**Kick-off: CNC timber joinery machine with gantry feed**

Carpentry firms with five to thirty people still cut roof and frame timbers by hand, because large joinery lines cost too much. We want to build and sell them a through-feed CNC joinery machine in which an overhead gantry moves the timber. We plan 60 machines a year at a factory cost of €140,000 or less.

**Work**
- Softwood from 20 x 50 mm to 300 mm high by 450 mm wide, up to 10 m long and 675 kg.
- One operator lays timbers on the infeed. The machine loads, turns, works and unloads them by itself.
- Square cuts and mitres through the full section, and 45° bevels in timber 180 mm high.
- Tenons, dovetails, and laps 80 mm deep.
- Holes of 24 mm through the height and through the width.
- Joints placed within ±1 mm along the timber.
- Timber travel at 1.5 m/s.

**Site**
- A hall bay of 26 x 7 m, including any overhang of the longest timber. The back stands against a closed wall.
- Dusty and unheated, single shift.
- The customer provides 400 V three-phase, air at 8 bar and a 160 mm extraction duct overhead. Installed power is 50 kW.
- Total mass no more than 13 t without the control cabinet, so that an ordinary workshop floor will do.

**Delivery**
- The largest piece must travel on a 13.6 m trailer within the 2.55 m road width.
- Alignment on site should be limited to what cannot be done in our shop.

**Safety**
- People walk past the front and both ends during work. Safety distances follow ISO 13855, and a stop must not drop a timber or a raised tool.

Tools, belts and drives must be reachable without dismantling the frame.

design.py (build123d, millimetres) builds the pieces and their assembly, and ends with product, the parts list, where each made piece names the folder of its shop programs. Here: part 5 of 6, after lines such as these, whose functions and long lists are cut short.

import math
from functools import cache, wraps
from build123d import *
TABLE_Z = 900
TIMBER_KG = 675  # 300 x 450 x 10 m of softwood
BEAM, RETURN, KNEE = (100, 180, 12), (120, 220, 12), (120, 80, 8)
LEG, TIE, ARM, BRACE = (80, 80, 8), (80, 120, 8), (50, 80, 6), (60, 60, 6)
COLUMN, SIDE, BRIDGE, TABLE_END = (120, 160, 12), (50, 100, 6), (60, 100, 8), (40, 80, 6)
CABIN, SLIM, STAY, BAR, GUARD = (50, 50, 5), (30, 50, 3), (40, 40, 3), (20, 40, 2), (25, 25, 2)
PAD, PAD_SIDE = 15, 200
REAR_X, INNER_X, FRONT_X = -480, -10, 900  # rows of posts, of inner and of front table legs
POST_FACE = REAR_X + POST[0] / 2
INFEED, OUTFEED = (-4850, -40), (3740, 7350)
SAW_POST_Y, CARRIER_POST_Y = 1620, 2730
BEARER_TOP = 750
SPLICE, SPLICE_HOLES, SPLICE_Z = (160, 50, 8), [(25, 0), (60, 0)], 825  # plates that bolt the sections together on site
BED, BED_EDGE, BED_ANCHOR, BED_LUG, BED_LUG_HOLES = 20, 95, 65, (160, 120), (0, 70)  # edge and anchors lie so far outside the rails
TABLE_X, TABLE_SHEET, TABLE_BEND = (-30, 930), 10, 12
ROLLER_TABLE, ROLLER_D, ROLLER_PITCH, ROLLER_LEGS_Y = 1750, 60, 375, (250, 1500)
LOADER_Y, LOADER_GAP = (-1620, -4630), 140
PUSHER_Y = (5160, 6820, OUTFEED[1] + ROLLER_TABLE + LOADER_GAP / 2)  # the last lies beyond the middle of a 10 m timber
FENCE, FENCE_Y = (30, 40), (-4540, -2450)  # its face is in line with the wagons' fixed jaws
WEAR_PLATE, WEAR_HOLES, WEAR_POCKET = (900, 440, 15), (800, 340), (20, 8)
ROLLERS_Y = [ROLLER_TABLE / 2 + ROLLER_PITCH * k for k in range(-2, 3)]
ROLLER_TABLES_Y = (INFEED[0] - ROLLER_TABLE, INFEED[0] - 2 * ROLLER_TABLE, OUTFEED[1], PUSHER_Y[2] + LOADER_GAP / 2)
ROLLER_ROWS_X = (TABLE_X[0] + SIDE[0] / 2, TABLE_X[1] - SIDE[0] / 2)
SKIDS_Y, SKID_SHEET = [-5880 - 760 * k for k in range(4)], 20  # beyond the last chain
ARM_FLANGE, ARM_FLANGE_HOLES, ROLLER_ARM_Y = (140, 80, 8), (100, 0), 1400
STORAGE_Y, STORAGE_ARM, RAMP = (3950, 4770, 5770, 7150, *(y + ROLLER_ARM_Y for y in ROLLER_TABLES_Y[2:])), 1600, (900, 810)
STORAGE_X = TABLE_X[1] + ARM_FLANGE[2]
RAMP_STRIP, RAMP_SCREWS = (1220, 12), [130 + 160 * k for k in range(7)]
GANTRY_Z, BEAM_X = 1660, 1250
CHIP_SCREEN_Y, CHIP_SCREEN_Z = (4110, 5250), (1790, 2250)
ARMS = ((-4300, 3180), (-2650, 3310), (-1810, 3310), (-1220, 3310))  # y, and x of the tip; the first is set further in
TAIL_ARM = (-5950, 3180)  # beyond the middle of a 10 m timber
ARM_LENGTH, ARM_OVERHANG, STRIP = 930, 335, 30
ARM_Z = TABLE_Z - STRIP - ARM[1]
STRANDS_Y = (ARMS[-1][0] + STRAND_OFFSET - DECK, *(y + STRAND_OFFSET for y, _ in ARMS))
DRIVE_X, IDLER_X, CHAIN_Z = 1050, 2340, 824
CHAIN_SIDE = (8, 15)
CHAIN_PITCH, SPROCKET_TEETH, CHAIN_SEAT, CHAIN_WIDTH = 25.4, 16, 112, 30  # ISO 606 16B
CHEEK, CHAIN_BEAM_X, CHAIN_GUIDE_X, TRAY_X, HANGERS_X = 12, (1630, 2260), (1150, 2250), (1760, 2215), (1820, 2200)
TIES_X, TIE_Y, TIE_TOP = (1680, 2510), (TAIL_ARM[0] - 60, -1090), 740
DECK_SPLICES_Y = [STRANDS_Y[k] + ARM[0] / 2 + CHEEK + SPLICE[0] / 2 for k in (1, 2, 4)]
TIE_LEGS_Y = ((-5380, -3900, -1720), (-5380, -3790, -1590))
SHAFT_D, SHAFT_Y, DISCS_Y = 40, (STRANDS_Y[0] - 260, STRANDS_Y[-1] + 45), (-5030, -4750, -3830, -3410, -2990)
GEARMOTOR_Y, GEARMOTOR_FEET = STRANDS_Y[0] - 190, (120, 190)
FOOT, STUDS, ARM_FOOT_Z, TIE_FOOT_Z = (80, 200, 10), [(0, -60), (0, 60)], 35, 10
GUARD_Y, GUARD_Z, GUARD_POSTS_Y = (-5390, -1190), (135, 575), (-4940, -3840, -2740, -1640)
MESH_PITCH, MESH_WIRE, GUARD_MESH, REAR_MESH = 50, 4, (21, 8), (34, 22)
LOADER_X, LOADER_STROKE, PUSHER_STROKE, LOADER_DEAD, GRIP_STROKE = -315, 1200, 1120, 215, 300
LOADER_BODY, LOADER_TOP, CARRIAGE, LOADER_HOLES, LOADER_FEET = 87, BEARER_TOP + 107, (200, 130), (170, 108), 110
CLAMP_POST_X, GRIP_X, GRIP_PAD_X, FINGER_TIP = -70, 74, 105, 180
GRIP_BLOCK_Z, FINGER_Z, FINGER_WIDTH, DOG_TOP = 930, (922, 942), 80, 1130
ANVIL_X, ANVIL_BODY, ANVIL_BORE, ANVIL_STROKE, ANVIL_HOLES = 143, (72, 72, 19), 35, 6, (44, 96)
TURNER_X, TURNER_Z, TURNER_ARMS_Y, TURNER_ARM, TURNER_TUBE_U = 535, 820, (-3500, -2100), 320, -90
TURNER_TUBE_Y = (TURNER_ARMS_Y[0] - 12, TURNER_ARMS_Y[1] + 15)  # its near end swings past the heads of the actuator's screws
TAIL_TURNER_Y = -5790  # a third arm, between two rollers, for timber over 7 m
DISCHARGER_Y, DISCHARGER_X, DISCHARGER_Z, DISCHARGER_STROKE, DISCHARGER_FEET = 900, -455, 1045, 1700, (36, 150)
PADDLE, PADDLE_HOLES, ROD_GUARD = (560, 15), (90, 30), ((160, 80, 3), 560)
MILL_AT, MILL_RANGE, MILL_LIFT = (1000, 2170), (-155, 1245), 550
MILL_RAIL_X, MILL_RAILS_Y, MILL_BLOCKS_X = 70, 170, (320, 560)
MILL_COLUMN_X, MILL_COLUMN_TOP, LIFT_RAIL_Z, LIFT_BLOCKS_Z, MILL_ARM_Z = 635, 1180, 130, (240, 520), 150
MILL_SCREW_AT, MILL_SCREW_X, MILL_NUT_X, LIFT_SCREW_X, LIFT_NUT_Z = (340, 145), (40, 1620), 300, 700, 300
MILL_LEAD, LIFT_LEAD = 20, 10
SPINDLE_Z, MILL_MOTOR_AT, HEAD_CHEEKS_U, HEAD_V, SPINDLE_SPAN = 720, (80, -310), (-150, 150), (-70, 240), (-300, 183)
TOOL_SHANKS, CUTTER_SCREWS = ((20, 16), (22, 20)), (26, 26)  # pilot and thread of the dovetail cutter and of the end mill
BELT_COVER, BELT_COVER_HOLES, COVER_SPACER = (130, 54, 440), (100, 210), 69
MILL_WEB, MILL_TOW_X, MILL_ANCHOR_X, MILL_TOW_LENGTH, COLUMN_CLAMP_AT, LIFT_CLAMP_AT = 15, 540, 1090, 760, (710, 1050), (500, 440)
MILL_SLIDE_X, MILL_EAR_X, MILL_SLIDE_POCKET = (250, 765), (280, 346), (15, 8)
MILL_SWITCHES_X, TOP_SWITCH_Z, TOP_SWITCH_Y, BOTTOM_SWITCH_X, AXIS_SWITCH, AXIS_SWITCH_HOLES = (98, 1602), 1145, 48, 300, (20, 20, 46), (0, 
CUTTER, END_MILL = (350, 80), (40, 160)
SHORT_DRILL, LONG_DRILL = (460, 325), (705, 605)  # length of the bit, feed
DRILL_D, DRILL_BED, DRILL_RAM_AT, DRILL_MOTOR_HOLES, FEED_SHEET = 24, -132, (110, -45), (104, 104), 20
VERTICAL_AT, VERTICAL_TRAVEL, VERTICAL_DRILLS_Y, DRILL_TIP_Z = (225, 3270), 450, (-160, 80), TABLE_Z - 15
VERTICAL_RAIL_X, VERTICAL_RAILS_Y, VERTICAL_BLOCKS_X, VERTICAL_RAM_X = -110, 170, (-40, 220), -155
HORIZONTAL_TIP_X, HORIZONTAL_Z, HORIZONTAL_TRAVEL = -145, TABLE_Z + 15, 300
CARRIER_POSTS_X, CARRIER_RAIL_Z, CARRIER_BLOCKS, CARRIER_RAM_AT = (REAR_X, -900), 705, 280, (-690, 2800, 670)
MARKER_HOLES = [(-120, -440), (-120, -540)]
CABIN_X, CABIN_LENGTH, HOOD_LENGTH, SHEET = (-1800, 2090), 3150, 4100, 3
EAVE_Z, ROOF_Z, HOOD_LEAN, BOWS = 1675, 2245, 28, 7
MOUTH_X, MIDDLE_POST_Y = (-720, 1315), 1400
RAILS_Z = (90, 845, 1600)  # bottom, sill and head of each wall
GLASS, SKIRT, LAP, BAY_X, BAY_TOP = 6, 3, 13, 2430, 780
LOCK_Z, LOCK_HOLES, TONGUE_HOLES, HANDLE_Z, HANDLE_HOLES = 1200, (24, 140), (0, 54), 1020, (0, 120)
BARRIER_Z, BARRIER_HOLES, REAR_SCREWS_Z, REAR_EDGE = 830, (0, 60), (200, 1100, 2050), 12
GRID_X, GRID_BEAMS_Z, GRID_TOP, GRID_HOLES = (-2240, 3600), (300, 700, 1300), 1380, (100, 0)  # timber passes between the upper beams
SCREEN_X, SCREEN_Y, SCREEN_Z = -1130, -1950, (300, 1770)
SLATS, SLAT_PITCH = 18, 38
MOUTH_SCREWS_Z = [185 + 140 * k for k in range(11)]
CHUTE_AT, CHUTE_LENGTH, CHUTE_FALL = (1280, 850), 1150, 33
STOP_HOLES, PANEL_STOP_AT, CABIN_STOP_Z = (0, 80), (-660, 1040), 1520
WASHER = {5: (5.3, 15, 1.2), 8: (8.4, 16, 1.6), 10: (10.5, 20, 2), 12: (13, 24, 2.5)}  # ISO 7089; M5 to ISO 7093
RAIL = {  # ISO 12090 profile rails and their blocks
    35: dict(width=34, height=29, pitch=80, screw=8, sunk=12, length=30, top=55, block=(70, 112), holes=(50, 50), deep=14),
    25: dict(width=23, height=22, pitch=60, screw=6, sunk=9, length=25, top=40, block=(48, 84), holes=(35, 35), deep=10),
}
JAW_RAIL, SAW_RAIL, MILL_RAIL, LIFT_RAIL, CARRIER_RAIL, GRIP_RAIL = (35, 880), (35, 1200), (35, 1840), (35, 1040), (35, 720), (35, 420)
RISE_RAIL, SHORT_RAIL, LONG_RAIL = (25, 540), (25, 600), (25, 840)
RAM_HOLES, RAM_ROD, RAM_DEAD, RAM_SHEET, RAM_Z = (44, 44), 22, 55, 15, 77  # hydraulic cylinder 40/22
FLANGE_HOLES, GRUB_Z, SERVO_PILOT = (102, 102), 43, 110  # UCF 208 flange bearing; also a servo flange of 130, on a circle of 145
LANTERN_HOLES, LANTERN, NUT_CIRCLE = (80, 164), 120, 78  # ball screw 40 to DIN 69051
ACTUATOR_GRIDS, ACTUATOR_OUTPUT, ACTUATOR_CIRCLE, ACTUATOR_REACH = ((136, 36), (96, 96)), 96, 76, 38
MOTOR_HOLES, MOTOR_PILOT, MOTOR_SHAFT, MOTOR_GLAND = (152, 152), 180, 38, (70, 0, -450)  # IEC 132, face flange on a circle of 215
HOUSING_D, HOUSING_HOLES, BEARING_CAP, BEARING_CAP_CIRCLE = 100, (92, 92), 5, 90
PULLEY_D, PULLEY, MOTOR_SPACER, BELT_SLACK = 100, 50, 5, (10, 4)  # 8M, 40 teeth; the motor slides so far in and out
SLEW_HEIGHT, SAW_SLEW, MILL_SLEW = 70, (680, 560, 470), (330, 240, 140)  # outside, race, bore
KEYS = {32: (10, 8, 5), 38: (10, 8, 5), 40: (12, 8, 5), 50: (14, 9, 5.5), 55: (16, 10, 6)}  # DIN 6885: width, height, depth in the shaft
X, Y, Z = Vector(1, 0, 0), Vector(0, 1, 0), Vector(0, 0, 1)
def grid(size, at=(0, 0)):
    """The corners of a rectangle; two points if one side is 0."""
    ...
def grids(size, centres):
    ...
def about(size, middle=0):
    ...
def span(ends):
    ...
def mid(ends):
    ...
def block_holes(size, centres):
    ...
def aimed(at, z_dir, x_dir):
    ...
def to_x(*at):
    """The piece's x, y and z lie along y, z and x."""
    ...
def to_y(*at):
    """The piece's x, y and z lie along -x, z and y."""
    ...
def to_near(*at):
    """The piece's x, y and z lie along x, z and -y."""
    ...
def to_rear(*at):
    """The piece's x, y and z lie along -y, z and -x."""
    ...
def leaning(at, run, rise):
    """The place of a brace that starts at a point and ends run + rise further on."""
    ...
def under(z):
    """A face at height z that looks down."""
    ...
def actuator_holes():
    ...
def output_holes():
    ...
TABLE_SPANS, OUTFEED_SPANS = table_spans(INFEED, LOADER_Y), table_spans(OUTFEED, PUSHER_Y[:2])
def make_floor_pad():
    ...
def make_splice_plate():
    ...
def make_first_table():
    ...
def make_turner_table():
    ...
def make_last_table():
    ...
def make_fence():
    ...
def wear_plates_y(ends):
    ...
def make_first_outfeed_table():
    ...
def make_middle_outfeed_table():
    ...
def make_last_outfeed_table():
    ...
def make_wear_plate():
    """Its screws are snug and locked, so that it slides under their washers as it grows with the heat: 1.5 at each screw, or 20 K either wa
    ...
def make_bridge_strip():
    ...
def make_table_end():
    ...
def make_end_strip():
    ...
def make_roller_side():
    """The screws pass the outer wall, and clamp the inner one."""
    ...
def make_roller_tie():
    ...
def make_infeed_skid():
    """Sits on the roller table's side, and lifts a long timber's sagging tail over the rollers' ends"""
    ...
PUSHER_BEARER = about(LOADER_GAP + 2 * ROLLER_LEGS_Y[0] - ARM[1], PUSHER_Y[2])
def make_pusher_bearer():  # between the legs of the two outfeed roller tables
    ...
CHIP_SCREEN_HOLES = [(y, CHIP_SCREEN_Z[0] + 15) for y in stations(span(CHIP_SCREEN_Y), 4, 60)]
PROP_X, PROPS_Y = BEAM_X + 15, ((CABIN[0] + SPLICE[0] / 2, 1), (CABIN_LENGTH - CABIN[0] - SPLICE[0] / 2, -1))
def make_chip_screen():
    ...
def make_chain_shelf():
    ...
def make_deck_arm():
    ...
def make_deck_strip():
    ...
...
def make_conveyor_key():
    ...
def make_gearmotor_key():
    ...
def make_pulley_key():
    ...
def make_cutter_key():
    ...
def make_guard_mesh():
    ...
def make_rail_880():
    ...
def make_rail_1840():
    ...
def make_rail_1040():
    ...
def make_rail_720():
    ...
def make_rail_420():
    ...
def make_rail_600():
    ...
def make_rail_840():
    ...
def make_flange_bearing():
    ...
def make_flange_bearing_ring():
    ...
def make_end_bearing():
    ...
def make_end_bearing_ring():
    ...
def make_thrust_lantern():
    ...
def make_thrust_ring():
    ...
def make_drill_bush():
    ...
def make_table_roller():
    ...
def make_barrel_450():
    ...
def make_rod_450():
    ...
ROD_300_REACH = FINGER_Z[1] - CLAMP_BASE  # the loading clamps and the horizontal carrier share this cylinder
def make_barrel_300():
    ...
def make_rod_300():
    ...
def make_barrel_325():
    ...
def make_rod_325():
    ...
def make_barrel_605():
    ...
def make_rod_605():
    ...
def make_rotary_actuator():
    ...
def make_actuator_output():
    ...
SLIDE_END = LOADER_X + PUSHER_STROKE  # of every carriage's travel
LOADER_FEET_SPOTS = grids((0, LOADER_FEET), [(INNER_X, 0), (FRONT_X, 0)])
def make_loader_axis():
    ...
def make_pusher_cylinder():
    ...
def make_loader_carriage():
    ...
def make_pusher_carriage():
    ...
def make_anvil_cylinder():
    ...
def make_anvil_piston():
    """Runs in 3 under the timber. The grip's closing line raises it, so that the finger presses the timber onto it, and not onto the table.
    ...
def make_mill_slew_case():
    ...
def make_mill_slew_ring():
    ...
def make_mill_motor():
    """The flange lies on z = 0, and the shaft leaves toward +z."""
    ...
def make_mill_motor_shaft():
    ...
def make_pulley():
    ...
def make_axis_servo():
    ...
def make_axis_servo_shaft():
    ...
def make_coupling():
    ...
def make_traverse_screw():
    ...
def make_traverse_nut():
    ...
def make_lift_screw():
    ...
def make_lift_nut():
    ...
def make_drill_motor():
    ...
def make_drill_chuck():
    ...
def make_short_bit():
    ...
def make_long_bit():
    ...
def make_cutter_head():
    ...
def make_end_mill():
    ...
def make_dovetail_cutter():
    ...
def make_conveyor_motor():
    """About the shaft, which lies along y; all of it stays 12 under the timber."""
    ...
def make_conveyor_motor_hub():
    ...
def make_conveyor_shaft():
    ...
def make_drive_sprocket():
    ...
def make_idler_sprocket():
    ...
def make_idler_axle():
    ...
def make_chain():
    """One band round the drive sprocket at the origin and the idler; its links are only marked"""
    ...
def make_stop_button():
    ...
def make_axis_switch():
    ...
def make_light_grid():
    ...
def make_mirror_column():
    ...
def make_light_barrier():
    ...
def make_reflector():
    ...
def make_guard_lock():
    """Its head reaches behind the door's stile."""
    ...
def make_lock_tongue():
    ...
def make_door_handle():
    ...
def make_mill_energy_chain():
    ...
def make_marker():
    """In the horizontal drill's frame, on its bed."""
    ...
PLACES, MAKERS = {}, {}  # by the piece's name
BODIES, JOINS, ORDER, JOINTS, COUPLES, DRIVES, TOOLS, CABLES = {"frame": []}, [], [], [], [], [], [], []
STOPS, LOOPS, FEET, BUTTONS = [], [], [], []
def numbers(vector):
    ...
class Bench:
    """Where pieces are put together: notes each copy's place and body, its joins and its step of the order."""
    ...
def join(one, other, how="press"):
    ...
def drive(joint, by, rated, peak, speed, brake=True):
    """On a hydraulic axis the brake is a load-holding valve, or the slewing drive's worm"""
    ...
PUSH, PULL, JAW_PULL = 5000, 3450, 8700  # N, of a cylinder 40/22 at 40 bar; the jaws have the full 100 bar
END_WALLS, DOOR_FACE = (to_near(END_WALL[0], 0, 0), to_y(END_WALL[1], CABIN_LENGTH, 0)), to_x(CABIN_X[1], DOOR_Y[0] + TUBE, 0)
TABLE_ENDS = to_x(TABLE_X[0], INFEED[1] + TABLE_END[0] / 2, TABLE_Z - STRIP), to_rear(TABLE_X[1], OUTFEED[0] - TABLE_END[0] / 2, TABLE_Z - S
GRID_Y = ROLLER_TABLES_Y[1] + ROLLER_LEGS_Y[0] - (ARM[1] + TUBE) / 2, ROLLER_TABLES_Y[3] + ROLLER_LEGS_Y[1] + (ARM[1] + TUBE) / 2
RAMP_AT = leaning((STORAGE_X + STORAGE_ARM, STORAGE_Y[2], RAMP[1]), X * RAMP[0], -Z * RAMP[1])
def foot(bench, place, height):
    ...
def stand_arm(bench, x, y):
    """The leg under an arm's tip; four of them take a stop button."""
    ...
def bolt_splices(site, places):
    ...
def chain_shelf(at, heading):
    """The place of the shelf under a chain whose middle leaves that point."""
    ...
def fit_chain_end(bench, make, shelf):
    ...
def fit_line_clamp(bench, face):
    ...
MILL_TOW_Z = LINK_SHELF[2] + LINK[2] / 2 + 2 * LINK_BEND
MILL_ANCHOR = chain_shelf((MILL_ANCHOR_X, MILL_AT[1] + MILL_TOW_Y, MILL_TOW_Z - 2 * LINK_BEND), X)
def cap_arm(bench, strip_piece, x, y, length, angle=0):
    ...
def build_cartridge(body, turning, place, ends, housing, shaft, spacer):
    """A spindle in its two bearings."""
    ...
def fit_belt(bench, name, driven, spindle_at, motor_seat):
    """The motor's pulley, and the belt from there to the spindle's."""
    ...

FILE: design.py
def fit_ball_screw(bench, name, thrust, nut_at, screw_piece, nut_piece, lead, travel):
    """Screw and nut go in through the wall that then takes thrust bearing, coupling and servo."""
    turning, axis = f"{name} screw", Plane(thrust).z_dir
    screw, nut = bench.step([bench.copy(screw_piece, thrust, turning), bench.copy(nut_piece, nut_at, name)], axis, travel)
    bench.on(name).screw(8, 30, nut_at * Pos(0, 0, 14), NUT_HOLES)
    join(bench.unit(make_thrust_lantern, make_thrust_ring, thrust, turning, travel=90, way=axis)[1], screw)
    bench.screw(12, 35, thrust * Pos(0, 0, 16), grid(LANTERN_HOLES))
    bench.on(turning).put(make_shaft_nut, thrust * Pos(0, 0, 40), way=axis, travel=90)
    (coupling,) = bench.on(turning).put(make_coupling, thrust * Pos(0, 0, 48), way=axis, travel=80)
    servo = bench.unit(make_axis_servo, make_axis_servo_shaft, thrust * Pos(0, 0, LANTERN) * Rot(0, 180, 0), turning)
    bench.screw(8, 25, thrust * Pos(0, 0, LANTERN + 12), grid(FLANGE_HOLES))
    bench.socket(name, thrust * to_y(-22, 90, LANTERN + 220))
    join(coupling, screw, "clamp")
    join(coupling, servo[1], "clamp")
    bench.joint(turning, "hinge", thrust.position, axis)
    COUPLES.append({"follows": turning, "drive": name, "ratio": -360 / lead, "between": [screw, nut], "unit": True})
    force = 100 * math.floor(100 * 2 * math.pi / lead * 0.9)  # from 10 N m
    drive(name, servo, force, 2.5 * force, 25 * lead)
    return screw

def build_mill(site):
    origin = Pos(*MILL_AT)
    here = site.on("frame", origin)
    rails = [Pos(MILL_RAIL_X - MILL_AT[0], y, PAD) for y in about(2 * MILL_RAILS_Y)]
    here.rails(make_rail_1840, MILL_RAIL, rails, "mill traverse", [MILL_AT[0] + x - MILL_RAIL_X for x in MILL_BLOCKS_X])

    slide = Bench("mill traverse", origin)
    slide.weld(make_mill_slide, Pos(0, 0, BLOCK_TOP))
    slide.weld(make_traverse_nut_wall, to_x(MILL_NUT_X, *MILL_SCREW_AT))
    slide.weld(make_mill_column, *(Pos(mid(COLUMN_X), y, MILL_SLIDE_TOP) for y in about(2 * MILL_RAILS_Y)))
    slide.weld(make_column_back, to_x(COLUMN_X[1], 0, 180), way=X)
    slide.weld(make_column_web, to_near(0, -MILL_WEB_Y, MILL_SLIDE_TOP), to_near(0, MILL_WEB_Y + MILL_WEB, MILL_SLIDE_TOP), way=-X, travel=560)
    shelf = chain_shelf((MILL_TOW_X, MILL_TOW_Y, MILL_TOW_Z), X)
    slide.weld(make_chain_shelf, shelf, way=-Y)
    slide.weld(make_column_cap, Pos(LIFT_SCREW_X, 0, MILL_COLUMN_TOP))
    rails = [aimed((MILL_COLUMN_X, y, LIFT_RAIL_Z), -X, Z) for y in about(2 * MILL_RAILS_Y)]
    slide.rails(make_rail_1040, LIFT_RAIL, rails, "mill lift", [z - LIFT_RAIL_Z for z in LIFT_BLOCKS_Z])
    for place in (Pos(BOTTOM_SWITCH_X, 0, MILL_SLIDE_TOP), to_rear(COLUMN_X[0], TOP_SWITCH_Y - MILL_RAILS_Y, TOP_SWITCH_Z)):  # they see the arm's underside and the lift plate's top edge
        fit_small(slide, make_axis_switch, place, 5, 16, 5, grid(AXIS_SWITCH_HOLES))
    for x in MILL_SWITCHES_X:  # the slide's ear comes over them just past its range
        fit_small(site, make_axis_switch, Pos(x, MILL_AT[1] + MILL_SCREW_AT[0], BED), 5, 16, 5, grid(AXIS_SWITCH_HOLES))
    fit_chain_end(site, make_mill_energy_chain, MILL_ANCHOR)
    fit_chain_end(slide, make_mill_energy_chain, shelf)
    fit_line_clamp(slide, aimed((COLUMN_CLAMP_AT[0], -MILL_WEB_Y, COLUMN_CLAMP_AT[1]), -Y, Z))
    here.add(slide, "mill column", Z, 200)
    slide = here.on("mill traverse")
    slide.screw(8, 25, Pos(0, 0, MILL_SLIDE_TOP - MILL_SLIDE_POCKET[1]), block_holes(35, MILL_BLOCKS), past=10)
    ends = [x - MILL_AT[0] for x in MILL_SCREW_X]
    screw = fit_ball_screw(here, "mill traverse", to_x(ends[1] + 20, *MILL_SCREW_AT), to_x(MILL_NUT_X + 20, *MILL_SCREW_AT), make_traverse_screw, make_traverse_nut, MILL_LEAD, 1700)
    tail = to_rear(ends[0] - 20, *MILL_SCREW_AT)
    join(here.unit(make_end_bearing, make_end_bearing_ring, tail, "mill traverse screw", way=-X)[1], screw)
    here.screw(12, 35, tail * Pos(0, 0, 16), grid(FLANGE_HOLES))
    cover = aimed((ends[0] - 20, MILL_SCREW_AT[0], MILL_SCREW_AT[1] + SCREW_WALL_TOP + 2), -Z, Y)
    here.put(make_screw_cover, cover)
    here.screw(5, 16, cover * Rot(0, 180, 0), SCREW_COVER_HOLES)

    lift = Bench("mill lift", origin)
    lift.weld(make_mill_lift, to_x(LIFT_FACE, 0, 0))
    lift.weld(make_lift_nut_shelf, Pos(LIFT_SCREW_X, 0, LIFT_NUT_Z), way=X)
    lift.weld(make_mill_arm, Pos(0, 0, MILL_ARM_Z), way=-X)
    lift.weld(make_mill_arm_tube, *(to_x(MILL_ARM[0], y, MILL_ARM_Z - ARM[0] / 2) for y in about(390)), way=-Z)
    lift.weld(make_mill_arm_rib, *(to_near(LIFT_FACE, y + 7.5, MILL_ARM_Z + 20) for y in about(2 * MILL_RIB_Y)))
    swivel = lift.unit(make_mill_slew_case, make_mill_slew_ring, Pos(0, 0, MILL_ARM_Z + 20), "mill swivel", way=Z)
    lift.screw(12, 40, under(MILL_ARM_Z), slew_holes(MILL_SLEW)[0])
    lift.socket("mill swivel", to_near(MILL_SLEW[0] / 2 + 8, -450, MILL_ARM_Z + 70))
    fit_line_clamp(lift, aimed((LIFT_CLAMP_AT[0], -MILL_RIB_Y - 7.5, LIFT_CLAMP_AT[1]), -Y, Z))
    here.add(lift, "mill arm", [-X * 200, Z * 900])
    lift = here.on("mill lift")
    lift.screw(8, 30, to_rear(LIFT_FACE, 0, 0), block_holes(35, LIFT_BLOCKS))
    fit_ball_screw(slide, "mill lift", Pos(LIFT_SCREW_X, 0, MILL_COLUMN_TOP + 20), Pos(LIFT_SCREW_X, 0, LIFT_NUT_Z + 20), make_lift_screw, make_lift_nut, LIFT_LEAD, 1000)

    head = Bench("mill swivel", origin)
    head.weld(make_head_base, Pos(0, 0, HEAD_Z))
    head.weld(make_head_cutter_cheek, to_x(HEAD_CHEEKS_U[0], 0, SPINDLE_Z))
    head.weld(make_head_motor_cheek, to_x(HEAD_CHEEKS_U[1], 0, SPINDLE_Z))
    head.weld(make_head_side, to_near(0, HEAD_V[0] + 19, SPINDLE_Z), way=-Y, travel=130)
    head.weld(make_head_back, to_near(0, HEAD_V[1] - 5, SPINDLE_Z), way=Y)
    here.add(head, "mill head")
    head = here.on("mill swivel")
    head.screw(12, 40, Pos(0, 0, HEAD_Z + 20), slew_holes(MILL_SLEW)[1])
    axis = to_x(0, 0, SPINDLE_Z)
    cartridge, _ = build_cartridge("mill swivel", "mill spindle", origin * axis, SPINDLE_SPAN, make_spindle_housing, make_mill_spindle, make_spindle_spacer)
    head.add(cartridge, "mill spindle", -X, 400)
    head.screw(10, 35, to_rear(HEAD_CHEEKS_U[0] - 15, 0, SPINDLE_Z), grid(HOUSING_HOLES))
    motor_axis = axis * Pos(*MILL_MOTOR_AT)
    flange = motor_axis * Pos(0, 0, HEAD_CHEEKS_U[1] - MOTOR_SPACER)
    head.put(make_motor_spacer, flange, way=-X, travel=400)
    motor = head.unit(make_mill_motor, make_mill_motor_shaft, flange, "mill motor", travel=400)
    head.socket("mill motor", flange * Pos(MOTOR_GLAND) * under(0))
    head.screw(12, 40, flange * Pos(0, 0, MOTOR_SPACER + 20), grid(MOTOR_HOLES), washers=True)
    turning, seat = here.on("mill spindle", origin * axis), Pos(0, 0, SPINDLE_SPAN[1])
    turning.put(make_pulley_key, seat * Pos(MOTOR_SHAFT / 2 - KEYS[MOTOR_SHAFT][2], 0, PULLEY / 2), way=X, travel=10)
    (pulley,) = turning.put(make_pulley, seat, travel=65)
    turning.put(make_spindle_nut, Pos(0, 0, SPINDLE_NUT_U))  # draws pulley, inner rings and spacer against the spindle's collar
    turning.lock(MOTOR_SHAFT, seat, PULLEY / 2)
    fit_belt(head, "mill", pulley, axis, motor_axis * seat)
    guard, top = Bench("mill swivel", origin * axis), HEAD_CHEEKS_U[1] + 20 + COVER_SPACER + SHEET
    shell = BELT_LINE * Pos(0, -62, top) * Rot(0, 180, 0)
    guard.weld(make_belt_cover, shell)
    guard.weld(make_belt_cover_cap, shell * to_near(0, 0, 0), way=-Z)
    guard.weld(make_cover_spacer, *(Pos(*spot) * under(top - SHEET) for spot in BELT_COVER_SPOTS), way=-Z)
    head.add(guard, "belt cover", [X * 80, Z * 700])
    head.screw(6, 80, axis * Pos(0, 0, top), BELT_COVER_SPOTS)
    (finger,) = turning.put(make_end_mill, Pos(0, 0, SPINDLE_ENDS[1]), travel=55)
    turning.put(make_cutter_key, Pos(25 - KEYS[50][2], 0, CUTTER_U + CUTTER[1] / 2), way=X, travel=10)
    turning.put(make_cutter_head, Pos(0, 0, CUTTER_U), way=-Z, travel=90)
    turning.put(make_cutter_washer, under(CUTTER_U), way=-Z)
    turning.screw(6, 25, under(CUTTER_U - 12), grid(CUTTER_SCREWS), sunk_screw)
    turning.put(make_dovetail_cutter, under(CUTTER_U - 12), way=-Z)

    here.joint("mill traverse", "slide", (MILL_BLOCKS_X[0], 0, BLOCK_TOP), X, [x - MILL_AT[0] for x in MILL_RANGE])
    slide.joint("mill lift", "slide", (MILL_COLUMN_X, 0, LIFT_NUT_Z), Z, (0, MILL_LIFT))
    lift.joint("mill swivel", "hinge", (0, 0, HEAD_Z), Z, (-180, 180))
    drive("mill swivel", swivel, 330, 900, 90)
    drive("mill spindle", motor, 35, 90, 3000 * 6)
    TOOLS.append({"on": finger, "at": [MILL_AT[0] + SPINDLE_ENDS[1] + 20 + END_MILL[1], MILL_AT[1], SPINDLE_Z], "payload_kg": 0})


def weld_drill_bed(carrier, unit):
    carrier.weld(make_drill_nose, Pos(0, 0, -20))
    carrier.weld(make_feed_ram_bracket, Pos(*DRILL_RAM_AT, drill_levels(unit)[1] - FEED_SHEET), way=Y)
    return f"Drill nose-{len(PLACES['Drill nose'])}"


def fit_drill(carrier, number, nose):
    """Slide, motor, cylinder and bit; the carrier's origin is the unit's."""
    short = number < 3
    unit, rail = (SHORT_DRILL, SHORT_RAIL) if short else (LONG_DRILL, LONG_RAIL)
    rail_piece, slide_piece, barrel_piece, rod_piece, bit_piece = (
        (make_rail_600, make_short_feed_slide, make_barrel_325, make_rod_325, make_short_bit) if short else (make_rail_840, make_long_feed_slide, make_barrel_605, make_rod_605, make_long_bit)
    )
    feed, turning, (motor_z, head_z, lug_z, start) = f"drill feed {number}", f"drill spindle {number}", drill_levels(unit)
    join(carrier.put(make_drill_bush, Pos(0, 0, -25), travel=25)[0], nose)
    carrier.rails(rail_piece, rail, [aimed((0, DRILL_BED, start), Y, Z)], feed, [z - start for _, z in feed_blocks(unit)])
    slide = Bench(feed, carrier.origin)
    slide.weld(slide_piece, to_near(0, FEED_SLIDE + 12, 0))
    slide.weld(make_drill_motor_plate, Pos(0, 0, motor_z - 15), way=Y)
    slide.weld(make_feed_lug, Pos(0, 0, lug_z - FEED_SHEET), way=-Z)
    carrier.add(slide, f"slide of drill {number}", Y, 200)
    slide = carrier.on(feed)
    slide.screw(6, 20, to_y(0, FEED_SLIDE + 12, 0), block_holes(25, feed_blocks(unit)))
    cylinder = carrier.ram(barrel_piece, rod_piece, Pos(*DRILL_RAM_AT) * under(head_z) * Rot(0, 0, -90), head_z - lug_z, feed, FEED_SHEET)
    motor = slide.unit(make_drill_motor, make_drill_chuck, Pos(0, 0, motor_z - 15), turning, way=[-Z * 6, Y * 160])
    slide.screw(8, 30, Pos(0, 0, motor_z), grid(DRILL_MOTOR_HOLES), washers=True)
    (bit,) = carrier.on(turning).put(bit_piece, Pos(), travel=unit[0] + 5)
    carrier.on(turning).screw(8, 10, to_x(17, 0, 22 - unit[0]), kind=set_screw, past=8)
    slide.socket(turning, to_y(0, 90, motor_z - 125))
    carrier.joint(feed, "slide", (0, DRILL_BED, motor_z), Z, (0, unit[1]))
    slide.joint(turning, "hinge", (0, 0, motor_z), Z)
    drive(feed, cylinder, PULL, PUSH, 100)
    drive(turning, motor, 15, 35, 1400 * 6)
    TOOLS.append({"on": bit, "at": numbers(carrier.origin.position), "payload_kg": 0})


def build_drills(site):
    name, origin = "vertical carrier", Pos(*VERTICAL_AT)
    here = site.on("frame", origin)
    rails = [Pos(VERTICAL_RAIL_X - VERTICAL_AT[0], y, PAD) for y in about(2 * VERTICAL_RAILS_Y)]
    here.rails(make_rail_880, JAW_RAIL, rails, name, [VERTICAL_AT[0] + x - VERTICAL_RAIL_X for x in VERTICAL_BLOCKS_X])
    carrier = Bench(name, origin)
    carrier.weld(make_vertical_carrier, Pos(0, 0, BLOCK_TOP))
    carrier.weld(make_ram_lug, to_x(-110 - RAM_SHEET, 0, RAM_Z), way=-X)
    units, noses = [origin * aimed((0, y, DRILL_TIP_Z), Z, Y) for y in VERTICAL_DRILLS_Y], []
    for y, unit in zip(VERTICAL_DRILLS_Y, units):
        carrier.on(name, unit).weld(make_vertical_feed_bed, to_near(0, DRILL_BED, 0))
        carrier.weld(make_feed_bed_rib, to_near(15 - DRILL_BED, y + 45, MILL_SLIDE_TOP), way=X)
        noses.append(weld_drill_bed(carrier.on(name, unit), SHORT_DRILL))
    here.add(carrier, name)
    for spot in VERTICAL_BLOCKS:
        here.on(name).screw(8, 30, Pos(0, 0, MILL_SLIDE_TOP), block_holes(35, [spot]))
    head = VERTICAL_RAM_X - VERTICAL_AT[0]
    drive(name, here.ram(make_barrel_450, make_rod_450, to_x(head, 0, RAM_Z), -110 - RAM_SHEET - head, name, then=Z * 300), PULL, PUSH, 250)
    here.joint(name, "slide", (0, 0, BLOCK_TOP), X, about(VERTICAL_TRAVEL))
    for number, (unit, nose) in enumerate(zip(units, noses), 1):
        fit_drill(site.on(name, unit), number, nose)

    name, face = "horizontal carrier", CARRIER_FACE
    rails = [aimed((x, face, CARRIER_RAIL_Z), Y, Z) for x in CARRIER_POSTS_X]
    site.rails(make_rail_720, CARRIER_RAIL, rails, name, [z - CARRIER_RAIL_Z for z in about(CARRIER_BLOCKS, HORIZONTAL_Z)])
    unit = aimed((HORIZONTAL_TIP_X, face + RAIL[35]["top"] + 15 - DRILL_BED, HORIZONTAL_Z), X, -Z)
    carrier = Bench(name, unit)
    carrier.weld(make_horizontal_carrier, to_near(0, DRILL_BED, 0))
    nose = weld_drill_bed(carrier, LONG_DRILL)
    carrier.on(name, Pos()).weld(make_carrier_lug, Pos(CARRIER_RAM_AT) * Pos(0, 0, ROD_300_REACH), way=-Y)
    site.add(carrier, name, Y, 100)
    carrier = site.on(name, unit)
    carrier.screw(8, 25, to_y(0, DRILL_BED, 0), block_holes(35, CARRIER_BLOCK_SPOTS), past=150)
    drive(name, site.ram(make_barrel_300, make_rod_300, Pos(CARRIER_RAM_AT), ROD_300_REACH, name), PULL, PUSH, 200)
    site.joint(name, "slide", CARRIER_RAM_AT, Z, (0, HORIZONTAL_TRAVEL))
    carrier.put(make_marker, to_near(0, DRILL_BED, 0) * Pos(MARKER_HOLES[0][0] * 2, 0) * Rot(0, 180, 0), way=Y)
    carrier.screw(6, 20, to_y(0, DRILL_BED + 8, 0), [(-x, z) for x, z in MARKER_HOLES])
    fit_drill(carrier, 3, nose)


def fit_flange_bearing(bench, place, body, way, travel):
    """Its inner ring is locked on the shaft by a set screw."""
    bench.unit(make_flange_bearing, make_flange_bearing_ring, place, body, travel=travel, way=way)
    bench.on(body).screw(8, 10, place * to_y(0, SHAFT_D / 2 - 0.01 + 10, GRUB_Z), kind=set_screw)


def build_turner(site):
    """All of it goes in, and comes out, from under the table."""
    near, far = TURNER_ARMS_Y
    actuator = to_y(TURNER_X, near - 10 - ACTUATOR_REACH, TURNER_Z)
    pair = site.unit(make_rotary_actuator, make_actuator_output, actuator, "turner", way=[-Y * 60, -Z * 260])
    site.screw(12, 35, actuator * Pos(0, 0, 20), actuator_holes(), past=25, then=-Z * 260)
    site.socket("turner", actuator * to_near(0, -85, -140))
    rocker = Bench("turner", Pos(TURNER_X, 0, TURNER_Z))
    rocker.weld(make_turner_tube, to_y(TURNER_TUBE_U, TURNER_TUBE_Y[0], 0))
    (arm_copy,) = rocker.weld(make_turner_drive_arm, to_near(0, near + 10, 0), way=-Y)
    rocker.weld(make_turner_idle_arm, to_near(0, far + 10, 0), way=Y)
    rocker.weld(make_turner_journal, to_y(0, far - 15, 0), way=Y)
    site.add(rocker, "turner", -Z, 260)
    site.on("turner").screw(12, 35, to_y(TURNER_X, near + 10, TURNER_Z), output_holes(), then=-Z * 260)
    bearing = to_y(TURNER_X, far + 40, TURNER_Z) * Rot(0, 0, 180)
    fit_flange_bearing(site, bearing, "turner", [Y * 70, -Z * 260], 0)
    site.screw(12, 35, bearing * Pos(0, 0, 16), grid(FLANGE_HOLES), past=36, washers=True)
    site.joint("turner", "hinge", actuator.position, Y, (-90, 0))
    drive("turner", pair, 2000, 2000, 45)
    TOOLS.append({"on": arm_copy, "at": [TURNER_X + 225, near, TABLE_Z], "payload_kg": TIMBER_KG})

    # The loading clamp lies between, so the third arm has an actuator of its own, which follows the first by its encoder.
    name, actuator = "tail turner", to_y(TURNER_X, TAIL_TURNER_Y - 10 - ACTUATOR_REACH, TURNER_Z)
    pair = site.unit(make_rotary_actuator, make_actuator_output, actuator, name)
    site.screw(12, 35, actuator * Pos(0, 0, 20), actuator_holes(), past=25)
    site.socket(name, actuator * to_near(0, -85, -140))
    (arm_copy,) = site.on(name).put(make_turner_drive_arm, to_near(TURNER_X, TAIL_TURNER_Y + 10, TURNER_Z), way=Y)
    site.on(name).screw(12, 35, to_y(TURNER_X, TAIL_TURNER_Y + 10, TURNER_Z), output_holes())
    site.joint(name, "hinge", actuator.position, Y, (-90, 0))
    drive(name, pair, 2000, 2000, 45)
    TOOLS.append({"on": arm_copy, "at": [TURNER_X + 225, TAIL_TURNER_Y, TABLE_Z], "payload_kg": TIMBER_KG})


def fit_cross_slide(site, name, y, head, unit, stroke, way, travel):
    """A slide in a gap of the table, and what its carriage carries."""
    x = SLIDE_END - stroke
    pair = site.unit(*unit, Pos(0, y, BEARER_TOP), name, Pos(x, 0), travel, way)
    site.screw(8, 25, Pos(0, y, BEARER_TOP + 10), LOADER_FEET_SPOTS)
    site.add(head, name, [Z * 40, X * 400])
    site.on(name).screw(8, 25, Pos(x, y, CLAMP_BASE), grid(LOADER_HOLES))
    site.joint(name, "slide", (x, y, LOADER_TOP), X, (0, stroke))
    return pair


def build_loader(site, number):
    y, name, grip = LOADER_Y[number - 1], f"loader {number}", f"grip {number}"
    clamp = Bench(name, Pos(LOADER_X, y))
    clamp.weld(make_clamp_foot, Pos(0, 0, LOADER_TOP))
    clamp.weld(make_clamp_post, Pos(CLAMP_POST_X, 0, CLAMP_BASE))
    clamp.weld(make_clamp_tail, to_rear(CLAMP_REAR, 0, TAIL_Z), way=-X)
    clamp.rails(make_rail_420, GRIP_RAIL, [aimed((GRIP_RAIL_X, 0, CLAMP_BASE), X, Z)], grip, [GRIP_BLOCK_Z - CLAMP_BASE], 25)
    anvil = f"anvil {number}"
    drive(anvil, clamp.unit(make_anvil_cylinder, make_anvil_piston, Pos(ANVIL_X, 0, CLAMP_BASE), anvil, way=Z), 3800, 3800, 50)  # at 40 bar
    clamp.screw(6, 20, Pos(ANVIL_X, 0, CLAMP_BASE + 8), grid(ANVIL_HOLES))
    finger = Bench(grip, clamp.origin)
    finger.weld(make_finger_back, to_x(FINGER_X - 12, 0, 0))
    (plate_copy,) = finger.weld(make_finger, Pos(0, 0, FINGER_Z[0]), way=X)
    join(finger.put(make_finger_pad, Pos(0, 0, FINGER_Z[0] - 12), way=-Z)[0], plate_copy, "glue")
    clamp.add(finger, grip, X, 40)
    finger = clamp.on(grip)
    finger.screw(8, 25, to_x(FINGER_X, 0, 0), block_holes(35, GRIP_BLOCK), sunk_screw)
    head = aimed((GRIP_X, 0, FINGER_Z[1]), -Z, Y)  # the barrel rides on the finger, and draws it down on its rod
    cylinder = finger.ram(make_barrel_300, make_rod_300, head, ROD_300_REACH, name, span(FINGER_Z), 50)
    pair = fit_cross_slide(site, name, y, clamp, (make_loader_axis, make_loader_carriage), LOADER_STROKE, Z, 170)
    drive(name, pair, 3600, 3600, 300)  # 16 N m at 100 bar, on a lead of 25
    clamp.joint(anvil, "slide", (ANVIL_X, 0, CLAMP_BASE), Z, (0, ANVIL_STROKE))
    clamp.joint(grip, "slide", (FINGER_X, 0, GRIP_BLOCK_Z), Z, (0, GRIP_STROKE))
    drive(grip, cylinder[::-1], PULL, PUSH, 200)


def build_pusher(site, number):
    y, name = PUSHER_Y[number - 1], f"pusher {number}"
    dog = Bench(name, Pos(LOADER_X, y))
    dog.weld(make_pusher_foot, Pos(0, 0, LOADER_TOP))
    dog.weld(make_pusher_dog, to_near(0, 10, 0))
    pair = fit_cross_slide(site, name, y, dog, (make_pusher_cylinder, make_pusher_carriage), PUSHER_STROKE, X, PUSHER_STROKE + 2 * LOADER_DEAD)
    drive(name, pair, 2200, 2490, 300, False)


def weld_tables(site):
    upside_down = Rot(0, 180, 0)
    for make, (start, _) in zip((make_first_table, make_turner_table, make_last_table), TABLE_SPANS):
        site.weld(make, Pos(mid(TABLE_X), start, TABLE_Z) * upside_down, travel=160)
    site.weld(make_fence, to_y(-FENCE[0] / 2, FENCE_Y[0], TABLE_Z + FENCE[1] / 2))
    for make, (start, _) in zip((make_first_outfeed_table, make_middle_outfeed_table, make_last_outfeed_table), OUTFEED_SPANS):
        site.weld(make, Pos(mid(TABLE_X), start, TABLE_Z - WEAR_PLATE[2]) * upside_down, travel=160)
    for place in TABLE_ENDS:
        site.weld(make_table_end, place * Pos(0, -TABLE_END[1] / 2), way=Plane(place).x_dir)


def set_roller_tables(site):
    """Two tables make one weldment at each end, which is bolted to the frame."""
    side_z = ARM_Z + SIDE[1] / 2
    for name, starts, end, way in (("infeed", ROLLER_TABLES_Y[:2], INFEED[0], -1), ("outfeed", ROLLER_TABLES_Y[2:], OUTFEED[1], 1)):
        bench = Bench()
        for start in starts:
            if start == ROLLER_TABLES_Y[3]:
                bench.weld(make_pusher_bearer, *(to_y(x, PUSHER_BEARER[0], BEARER_TOP - LEG[1] / 2) for x in (INNER_X, FRONT_X)), way=Y)
            bench.weld(make_roller_side, to_y(ROLLER_ROWS_X[0], start, side_z), to_near(ROLLER_ROWS_X[1], start + ROLLER_TABLE, side_z), travel=120)
            for y in ROLLER_LEGS_Y:
                for x, out in zip(ROLLER_ROWS_X, (-X, X)):
                    bench.weld(make_arm_leg, Pos(x, start + y, ARM_FOOT_Z + FOOT[2]) * Rot(0, 0, 90), way=out, travel=100)
                    foot(bench, Pos(x, start + y) * Rot(0, 0, -90 * way), ARM_FOOT_Z)
                bench.weld(make_roller_tie, to_x(TABLE_X[0] + SIDE[0], start + y, 400), way=Y, travel=100)
        if name == "infeed":
            bench.weld(make_turner_tail_wall, to_near(TURNER_X, TAIL_TURNER_Y + 10 - ACTUATOR_REACH, TURNER_Z), travel=150)
            bench.weld(make_infeed_skid, *(to_near(0, y + SKID_SHEET / 2, 0) for y in SKIDS_Y), way=X)
        splices = [aimed((x, end, SPLICE_Z), out, -Y * way) for x, out in zip(TABLE_X, (-X, X))]
        sill_y = GRID_Y[way > 0]
        cleats = [Pos(x + SPLICE[1], sill_y, PAD + TUBE) for x in ROLLER_ROWS_X]
        for place in splices:
            bench.weld(make_splice_plate, place, way=Plane(place).z_dir)
        bench.weld(make_splice_plate, *cleats, way=Y * way)
        site.add(bench, f"{name} rollers", Y * way, 200)
        sill = Bench()
        sill.weld(make_barrier_sill, to_x(GRID_SILL_X[0], sill_y, PAD + TUBE / 2))
        sill.weld(make_floor_pad, *(Pos(x, sill_y) for x in GRID_X), way=-Z)
        site.add(sill, f"{name} barrier sill", Y * way, 200)
        bolt_splices(site, splices + cleats)


def set_storage_arms(site):
    tip = STORAGE_X + STORAGE_ARM
    for number, y in enumerate(STORAGE_Y, 1):
        bench, flange = Bench(), to_x(TABLE_X[1], y, SPLICE_Z)
        bench.weld(make_storage_arm, to_x(STORAGE_X, y, ARM_Z + ARM[1] / 2))
        bench.weld(make_arm_flange, flange, way=-X)
        stand_arm(bench, tip - ARM[1] / 2 - 5, y)
        if number == 3:
            bench.weld(make_unloading_ramp, RAMP_AT, way=X)
        site.add(bench, f"storage arm {number}", X)
        site.screw(8, 16, flange * Pos(0, 0, ARM_FLANGE[2]), grid(ARM_FLANGE_HOLES))

def fit_tables(site):
    """Levels the roller tables, arms and conveyor deck, and fits what the timber runs on."""
    for place, height in FEET:
        site.put(make_lock_nut, *(place * Pos(u, v, height - 8) for u, v in STUDS), way=Plane(place).x_dir)
        site.put(make_levelling_stud, *(place * Pos(u, v, 70) for u, v in STUDS), travel=72)
    roller_z, inner = TABLE_Z - ROLLER_D / 2, SIDE[0] - SIDE[2]
    for start in ROLLER_TABLES_Y:
        site.put(make_table_roller, *(to_x(TABLE_X[0] + SIDE[0], start + y, roller_z) for y in ROLLERS_Y))
        site.screw(10, 20, to_x(TABLE_X[1] - inner, start, roller_z), [(y, 0) for y in ROLLERS_Y], past=inner)
        site.screw(10, 20, to_rear(TABLE_X[0] + inner, start, roller_z), [(-y, 0) for y in ROLLERS_Y], past=inner)
    plates = [(mid(TABLE_X), ends[0] + y) for ends in OUTFEED_SPANS for y in wear_plates_y(ends)]
    site.put(make_wear_plate, *(Pos(x, y, TABLE_Z - WEAR_PLATE[2]) for x, y in plates), travel=15)
    site.screw(5, 16, Pos(0, 0, TABLE_Z - WEAR_POCKET[1]), grids(WEAR_HOLES, plates), past=10, washers=True)
    for y in STORAGE_Y:
        cap_arm(site, make_storage_strip, STORAGE_X, y, STORAGE_ARM)
    slope = RAMP_AT * aimed((-ARM[1] / 2, 0, 0), -X, Z)
    site.put(make_ramp_strip, slope)
    site.screw(6, 25, slope * Pos(0, 0, RAMP_STRIP[1]), [(x, 0) for x in RAMP_SCREWS], sunk_screw)
    for y, tip in (*ARMS, TAIL_ARM):
        cap_arm(site, make_deck_strip, tip - ARM_LENGTH, y, ARM_LENGTH)
    for y in (SAW_POST_Y, CARRIER_POST_Y):
        cap_arm(site, make_bridge_strip, POST_FACE, y, ARM_LENGTH)
    for place, angle in zip(TABLE_ENDS, (0, 180)):
        cap_arm(site, make_end_strip, place.position.X, place.position.Y, span(TABLE_X), angle)


def weld_conveyor(site):
    half, deck = ARM[0] / 2, Bench()
    deck.weld(make_deck_tie, to_y(TIES_X[0], TIE_Y[0], TIE_TOP - TIE[1] / 2))
    for y in STRANDS_Y:
        deck.weld(make_drive_cheek, to_near(DRIVE_X, y - half, CHAIN_Z))
        deck.weld(make_chain_beam, to_x(CHAIN_BEAM_X[0], y, ARM_Z + ARM[1] / 2), way=Y)
        deck.weld(make_drive_cheek, to_near(DRIVE_X, y + half + CHEEK, CHAIN_Z), way=Y)
        deck.weld(make_idler_cheek, to_near(IDLER_X, y - half, CHAIN_Z), to_near(IDLER_X, y + half + CHEEK, CHAIN_Z), travel=130)
        deck.weld(make_chain_guide, to_x(CHAIN_GUIDE_X[0], y, (ARM_Z + ARM[1] + CHAIN_Z + CHAIN_SEAT / 2) / 2))
        deck.weld(make_chain_side, *(to_x(CHAIN_GUIDE_X[0], side, CHAIN_Z + (CHAIN_SEAT + CHAIN_SIDE[1]) / 2) for side in about(ARM[0] - CHAIN_SIDE[0], y)))
        deck.weld(make_tray_hanger, *(Pos(x, y - half - CHEEK / 2, TIE_TOP + 7) for x in HANGERS_X), way=-Y)
        deck.weld(make_return_tray, to_x(TRAY_X[0], y - 3, TIE_TOP + 4), way=-Z)
    deck.weld(make_deck_tie, to_y(TIES_X[1], TIE_Y[0], TIE_TOP - TIE[1] / 2), way=-Z)
    deck.weld(make_gearmotor_shelf, Pos(DRIVE_X, GEARMOTOR_Y, TIE_TOP - 12), way=-Z)
    for x, row in zip(TIES_X, TIE_LEGS_Y):
        for y in row:
            deck.weld(make_deck_leg, Pos(x, y, TIE_FOOT_Z + FOOT[2]), way=-Z)
            foot(deck, Pos(x, y), TIE_FOOT_Z)
    (y0, z0), (y1, z1) = LONG_STAY
    deck.weld(make_long_stay, leaning((TIES_X[1] + TIE[0] / 2 + 4, y0, z0), Y * (y1 - y0), Z * (z1 - z0)), way=X)
    deck.weld(make_cross_stay, leaning((CROSS_STAY_AT[0], TIE_LEGS_Y[0][2] + (LEG[1] + SLIM[1]) / 2, CROSS_STAY_AT[1]), X * CROSS_STAY[0], Z * CROSS_STAY[1]), way=-X, travel=20)
    guard_x = TIES_X[1] - (LEG[0] + GUARD[0]) / 2
    deck.weld(make_guard_rail, *(to_y(guard_x, GUARD_Y[0], z) for z in (GUARD_Z[0] + GUARD[1] / 2, GUARD_Z[1] - GUARD[1] / 2)), way=-X, travel=30)
    posts = (GUARD_Y[0] + 80, *GUARD_POSTS_Y, GUARD_Y[1] - GUARD[1] / 2)
    deck.weld(make_guard_post, *(Pos(guard_x, y, GUARD_Z[0] + GUARD[1]) for y in posts), way=-X, travel=30)
    mat = GUARD_MESH[0] * MESH_PITCH + MESH_WIRE
    deck.weld(make_guard_mesh, *(to_rear(guard_x - GUARD[0] / 2, mid(GUARD_Y) + (k - 1.5) * mat, mid(GUARD_Z)) for k in range(4)), way=-X, travel=10)
    for y, tip in (*ARMS, TAIL_ARM):
        deck.weld(make_arm_rest, Pos(TIES_X[1], y, TIE_TOP))
        deck.weld(make_deck_arm, to_x(tip - ARM_LENGTH, y, ARM_Z + ARM[1] / 2), travel=100)
        stand_arm(deck, tip - ARM_OVERHANG, y)
    splices = [to_x(TABLE_X[1], y, SPLICE_Z) for y in DECK_SPLICES_Y]
    deck.weld(make_splice_plate, *splices, way=-X)
    site.add(deck, "conveyor deck", X, 200)
    bolt_splices(site, splices)


def fit_conveyor(site):
    outside, shaft_name = ARM[0] / 2 + CHEEK, "cross chains"
    for k, y in enumerate(STRANDS_Y, 1):  # the nut drops in beside the arm
        site.unit(make_idler_axle, make_idler_sprocket, to_y(IDLER_X, y, CHAIN_Z), f"idler {k}", travel=150, way=Z)
        near, far = to_near(IDLER_X, y - outside, CHAIN_Z), to_y(IDLER_X, y + outside, CHAIN_Z)
        site.put(make_washer_12, near, far, travel=100)
        site.put(make_idler_nut, near * Pos(0, 0, WASHER[12][2]), travel=100)
        site.put(make_idler_bolt, far * Pos(0, 0, WASHER[12][2]), way=Y, travel=92)
    line, key_x = Bench(shaft_name, to_y(DRIVE_X, 0, CHAIN_Z)), SHAFT_D / 2 - KEYS[SHAFT_D][2]
    line.put(make_conveyor_shaft, Pos(0, 0, SHAFT_Y[0]))
    sprockets = []
    for y in sorted((*STRANDS_Y, *DISCS_Y)):
        travel = SHAFT_Y[1] - y + 100
        if y in STRANDS_Y:
            fit_flange_bearing(line.on("frame"), under(y - outside), shaft_name, Z, travel + 60)
        wheel, middle, screw_at = (make_drive_sprocket, 0, 15) if y in STRANDS_Y else (make_carrying_disc, 14, 20)
        line.put(make_conveyor_key, Pos(key_x, 0, y + middle), way=X, travel=10)
        sprockets += line.put(wheel, Pos(0, 0, y), travel=travel)[: y in STRANDS_Y]
        line.lock(SHAFT_D, Pos(), y + screw_at)
    site.add(line, "conveyor shaft", Z, 160)
    for y in STRANDS_Y:
        site.screw(12, 30, to_near(DRIVE_X, y - outside - 16, CHAIN_Z), grid(FLANGE_HOLES), past=36, washers=True)
    line = site.on(shaft_name, line.origin)
    line.put(make_gearmotor_key, Pos(key_x, 0, GEARMOTOR_Y + 25), way=X, travel=10)
    motor = site.unit(make_conveyor_motor, make_conveyor_motor_hub, Pos(DRIVE_X, GEARMOTOR_Y, CHAIN_Z), shaft_name, to_y(0, 0, 0), way=[-Y * 200, Z * 300])
    line.lock(SHAFT_D, Pos(), GEARMOTOR_Y + 79)
    site.socket(shaft_name, to_near(DRIVE_X + 245, GEARMOTOR_Y - 104, CHAIN_Z - 14))
    site.screw(10, 35, Pos(DRIVE_X, GEARMOTOR_Y, TIE_TOP + 14), grid(GEARMOTOR_FEET))
    site.joint(shaft_name, "hinge", (DRIVE_X, STRANDS_Y[2], CHAIN_Z), Y)
    for k, (y, sprocket_copy) in enumerate(zip(STRANDS_Y, sprockets), 1):
        (chain,) = site.put(make_chain, to_near(DRIVE_X, y, CHAIN_Z), way="threaded")  # and closed with its connecting link
        site.joint(f"idler {k}", "hinge", (IDLER_X, y, CHAIN_Z), Y)
        COUPLES.append({"follows": f"idler {k}", "drive": shaft_name, "between": [f"Idler sprocket-{k}", sprocket_copy], "belt": chain})
    drive(shaft_name, motor, 460, 900, 170)  # 11.5 m of chain a minute


def put_up_cabin(site):
    """Front and back are welded and painted in the shop; on site the roof beams are bolted between them, and the sheets screwed on."""
    wall = Bench()
    front, rear, ends = CABIN_X[1] - TUBE / 2, CABIN_X[0] + TUBE / 2, (TUBE / 2, CABIN_LENGTH - TUBE / 2)
    wall.weld(make_mouth_post, *(Pos(MOUTH_X[1] - 40, y) for y in ends), way=X, travel=100)
    wall.weld(make_end_rail, *(to_x(END_WALL[0], ends[0], z) for z in RAILS_Z), *(to_rear(END_WALL[1], ends[1], z) for z in RAILS_Z), way=X)
    wall.weld(make_front_post, Pos(front, ends[0]), way=X)
    (hinge_post,) = wall.weld(make_switch_post, Pos(front, ends[1]), way=X)
    wall.weld(make_front_post, Pos(front, MIDDLE_POST_Y), way=X)
    wall.weld(make_lock_post, Pos(front, MIDDLE_POST_Y + TUBE), way=X)
    (stop,) = wall.weld(make_door_stop, to_y(CABIN_X[1] - TUBE - 3, MIDDLE_POST_Y + TUBE, RAILS_Z[1]), way=-X)
    fall = math.radians(CHUTE_FALL)
    wall.weld(make_offcut_chute, aimed((CHUTE_AT[0], mid(SIDE_BAYS[0]), CHUTE_AT[1]), (math.sin(fall), 0, math.cos(fall)), -Y), way=X, travel=800)
    wall.weld(make_short_side_rail, *(to_y(front, SIDE_BAYS[0][0], z) for z in RAILS_Z[1:]), way=X)
    wall.weld(make_eave_rail, to_y(front, 0, EAVE_Z - TUBE / 2))
    wall.weld(make_louvre_slat, *(to_y(front, SIDE_BAYS[0][0], RAILS_Z[1] + 55 + k * SLAT_PITCH) for k in range(SLATS)), way=X)
    wall.weld(make_bay_lid, Pos(0, 0, BAY_TOP), way=X)
    wall.weld(make_bay_post, *(Pos(BAY_X - TUBE / 2, y) for y in (ends[0], MIDDLE_POST_Y)), way=X)
    wall.weld(make_short_side_rail, *(to_y(BAY_X - TUBE / 2, SIDE_BAYS[0][0], z) for z in (RAILS_Z[0], BAY_TOP - TUBE / 2)), way=X)
    wall.weld(make_bay_side, to_near(0, 0, 0), way=-Y)
    wall.weld(make_bay_side, to_near(0, MIDDLE_POST_Y + TUBE / 2 + SHEET, 0), way=Y)
    for y in (BOWS_Y[0], BOWS_Y[-1]):
        wall.weld(make_gable_rail, to_x(END_WALL[0], y, EAVE_Z - TUBE / 2))
        wall.weld(make_gable_post, Pos(MOUTH_X[1] + TUBE / 2, y, EAVE_Z))
    outward, uphill = Vector(math.cos(LEAN), 0, math.sin(LEAN)), Vector(-math.sin(LEAN), 0, math.cos(LEAN))
    wall.weld(make_gable_sill, *(aimed((MOUTH_X[1] + TUBE, y, EAVE_Z + SLIM[0] / 2), X, Z) for y in (BOWS_Y[0], BOWS_Y[-1])))
    wall.weld(make_rafter, *(aimed((CABIN_X[1] - RAFTER_CUT / 2, y, EAVE_Z), uphill, outward) for y in BOWS_Y), way=X)
    wall.weld(make_gable, to_near(0, TUBE + SHEET, 0), way=Y, travel=10)
    sides = [(y, -1 if y == BOWS_Y[-1] else 1) for y in BOWS_Y]
    rear_splices, front_splices = ([aimed((x, y + side * TUBE / 2, ROOF_Z - TUBE / 2), Y * side, X * way) for y, side in sides] for x, way in ROOF_SPLICES_X)
    props = [aimed((PROP_X, y, GANTRY_Z), -Z, Y * way) for y, way in PROPS_Y]
    wall.weld(make_cabin_splice, *front_splices, *props)
    wall.weld(make_hood, aimed((CABIN_X[1], 0, EAVE_Z), outward, Y), way=outward)
    for place in END_WALLS:
        wall.weld(make_end_panel, place, way=Plane(place).z_dir)
    site.add(wall, "cabin front", X, 900)
    bolt_splices(site, props)
    site.put(make_roof_beam, *(aimed((CABIN_X[0], y, ROOF_Z - TUBE / 2), X, Z) for y in BOWS_Y), way=-X, travel=500)
    bolt_splices(site, front_splices)

    wall = Bench()
    wall.weld(make_eave_rail, to_y(rear, 0, ROOF_Z - 1.5 * TUBE), way=-X)
    wall.weld(make_rear_post, *(Pos(rear, y) for y in BOWS_Y[::2]), way=-X)
    for y, way in ((0, -1), (HOOD_LENGTH, 1)):
        wall.weld(make_rear_end_sheet, to_near(0, y + SHEET * (way > 0), 0), way=Y * way, travel=10)
        post = Pos(MOUTH_X[0] - TUBE / 2, y - way * TUBE / 2) * Rot(0, 0, 90 + 90 * way)
        wall.put(make_screen_post, post, way=-Y * way)
        wall.screw(5, 16, post * to_near(0, -TUBE / 2 - SHEET, 0), [(0, z) for z in MOUTH_SCREWS_Z])
    screen = SCREEN_X - SHEET
    wall.weld(make_screen_post, Pos(screen - TUBE / 2, -SHEET - TUBE / 2), way=-Y)
    wall.weld(make_rear_screen, to_x(screen, 0, 0), way=X, travel=10)
    wall.weld(make_screen_post, Pos(screen - TUBE / 2, SCREEN_Y + TUBE / 2), way=-X)
    wall.weld(make_cabin_splice, *rear_splices)
    site.add(wall, "cabin back", -X, 200)
    bolt_splices(site, rear_splices)
    for make, y, angle in zip((make_roof_sheet, make_middle_roof_sheet, make_roof_sheet), BOWS_Y[1::2], (0, 0, 180)):
        place = Pos(mid(ROOF_X), y, ROOF_Z) * Rot(0, 0, angle)
        site.put(make, place, travel=100)
        site.screw(5, 16, place * Pos(0, 0, SHEET), ROOF_SPOTS, washers=True)
    hang_door(site, hinge_post, stop)


def fit_cabin(site):
    front, inside, stile_y, door = CABIN_X[1] - TUBE / 2, CABIN_X[1] - TUBE, DOOR_Y[0] + TUBE / 2, site.on("door")
    glaze(door, make_door_window, DOOR_FACE, GLASS, DOOR_RAIL, DOOR_RAILS_Z[1:])
    glaze(door, make_door_skirt, DOOR_FACE, SKIRT, DOOR_RAIL, DOOR_RAILS_Z[:1])
    fit_small(door, make_door_handle, to_x(CABIN_X[1], stile_y, HANDLE_Z), 5, 16, 10, grid(HANDLE_HOLES))
    fit_small(door, make_lock_tongue, to_rear(inside, stile_y, LOCK_Z), 5, 16, 3, grid(TONGUE_HOLES))
    lock = to_rear(inside, MIDDLE_POST_Y + TUBE, LOCK_Z)
    fit_small(site, make_guard_lock, lock, 5, 45, 40, grid(LOCK_HOLES))
    site.socket("guard lock", lock * to_y(0, LOCK_HOLES[1] / 2 + 15, 20))
    screen = to_x(BEAM_X + BEAM[0] / 2, CHIP_SCREEN_Y[0], 0)
    site.put(make_chip_screen, screen, way=X)
    site.screw(5, 16, screen * Pos(0, 0, GLASS), CHIP_SCREEN_HOLES, washers=True)
    for place in END_WALLS:
        glaze(site, make_end_window, place, GLASS, span(END_WALL), RAILS_Z[1:])
        glaze(site, make_end_skirt, place, SKIRT, span(END_WALL), RAILS_Z[:1])
    bay, length = to_x(BAY_X, SIDE_BAYS[0][0], 0), span(SIDE_BAYS[0])
    glaze(site, make_short_window, to_x(CABIN_X[1], SIDE_BAYS[0][0], 0), GLASS, length, RAILS_Z[1:])
    glaze(site, make_bay_front, bay, SHEET, length, [BAY_TOP - TUBE / 2])
    glaze(site, make_short_skirt, bay, SHEET + SKIRT, length, RAILS_Z[:1], SHEET)
    for y in BOWS_Y[:-1:2]:
        place = to_rear(CABIN_X[0], y + REAR_SHEET, 0)
        if y < DISCHARGER_Y:
            sheet, rods = Bench(), to_rear(CABIN_X[0] - SHEET, DISCHARGER_Y, DISCHARGER_Z + 30)
            sheet.weld(make_discharger_sheet, place)
            sheet.weld(make_rod_guard, rods, way=-X)
            sheet.weld(make_rod_guard_cap, rods * Pos(0, 0, ROD_GUARD[1]), way=-X)
            site.add(sheet, "discharger sheet", -X, ROD_GUARD[1])
        else:
            site.put(make_rear_sheet, place, way=-X)
        site.screw(5, 16, place * Pos(0, 0, SHEET), REAR_SPOTS, washers=True)
    fit_small(site, make_stop_button, to_y(front, CABIN_LENGTH, CABIN_STOP_Z), 5, 16, 4, grid(STOP_HOLES))
    site.socket("cabin stop", Pos(front, CABIN_LENGTH + 22) * under(CABIN_STOP_Z - 31))
    barrier_x = MOUTH_X[1] - 40  # guards the gap between the cabin and the first storage arm
    fit_small(site, make_light_barrier, to_y(barrier_x, CABIN_LENGTH, BARRIER_Z), 5, 16, 5, grid(BARRIER_HOLES))
    site.socket("light barrier", Pos(barrier_x, CABIN_LENGTH + 35) * under(BARRIER_Z - 23))
    join(site.put(make_reflector, to_near(barrier_x, STORAGE_Y[0] - ARM[0] / 2, BARRIER_Z), way=-Y)[0], "Storage arm-1", "glue")
    for y in GRID_Y:  # the beams run round both ends and the front; the hall's wall closes the back
        for make, x in zip((make_light_grid, make_mirror_column), GRID_X):
            fit_small(site, make, Pos(x, y, PAD + TUBE), 8, 16, 8, grid(GRID_HOLES))
    for place in BUTTONS:
        fit_small(site, make_stop_button, place, 5, 16, 4, grid(STOP_HOLES))


def glaze(bench, pane, place, grip, length, levels, over=0):
    """A pane, screwed to the rails at those levels; grip: all that lies under the washers."""
    bench.put(pane, place * Pos(0, 0, over), way=Plane(place).z_dir)
    bench.screw(5, 16, place * Pos(0, 0, grip), glazing_spots(length, *levels), washers=True)
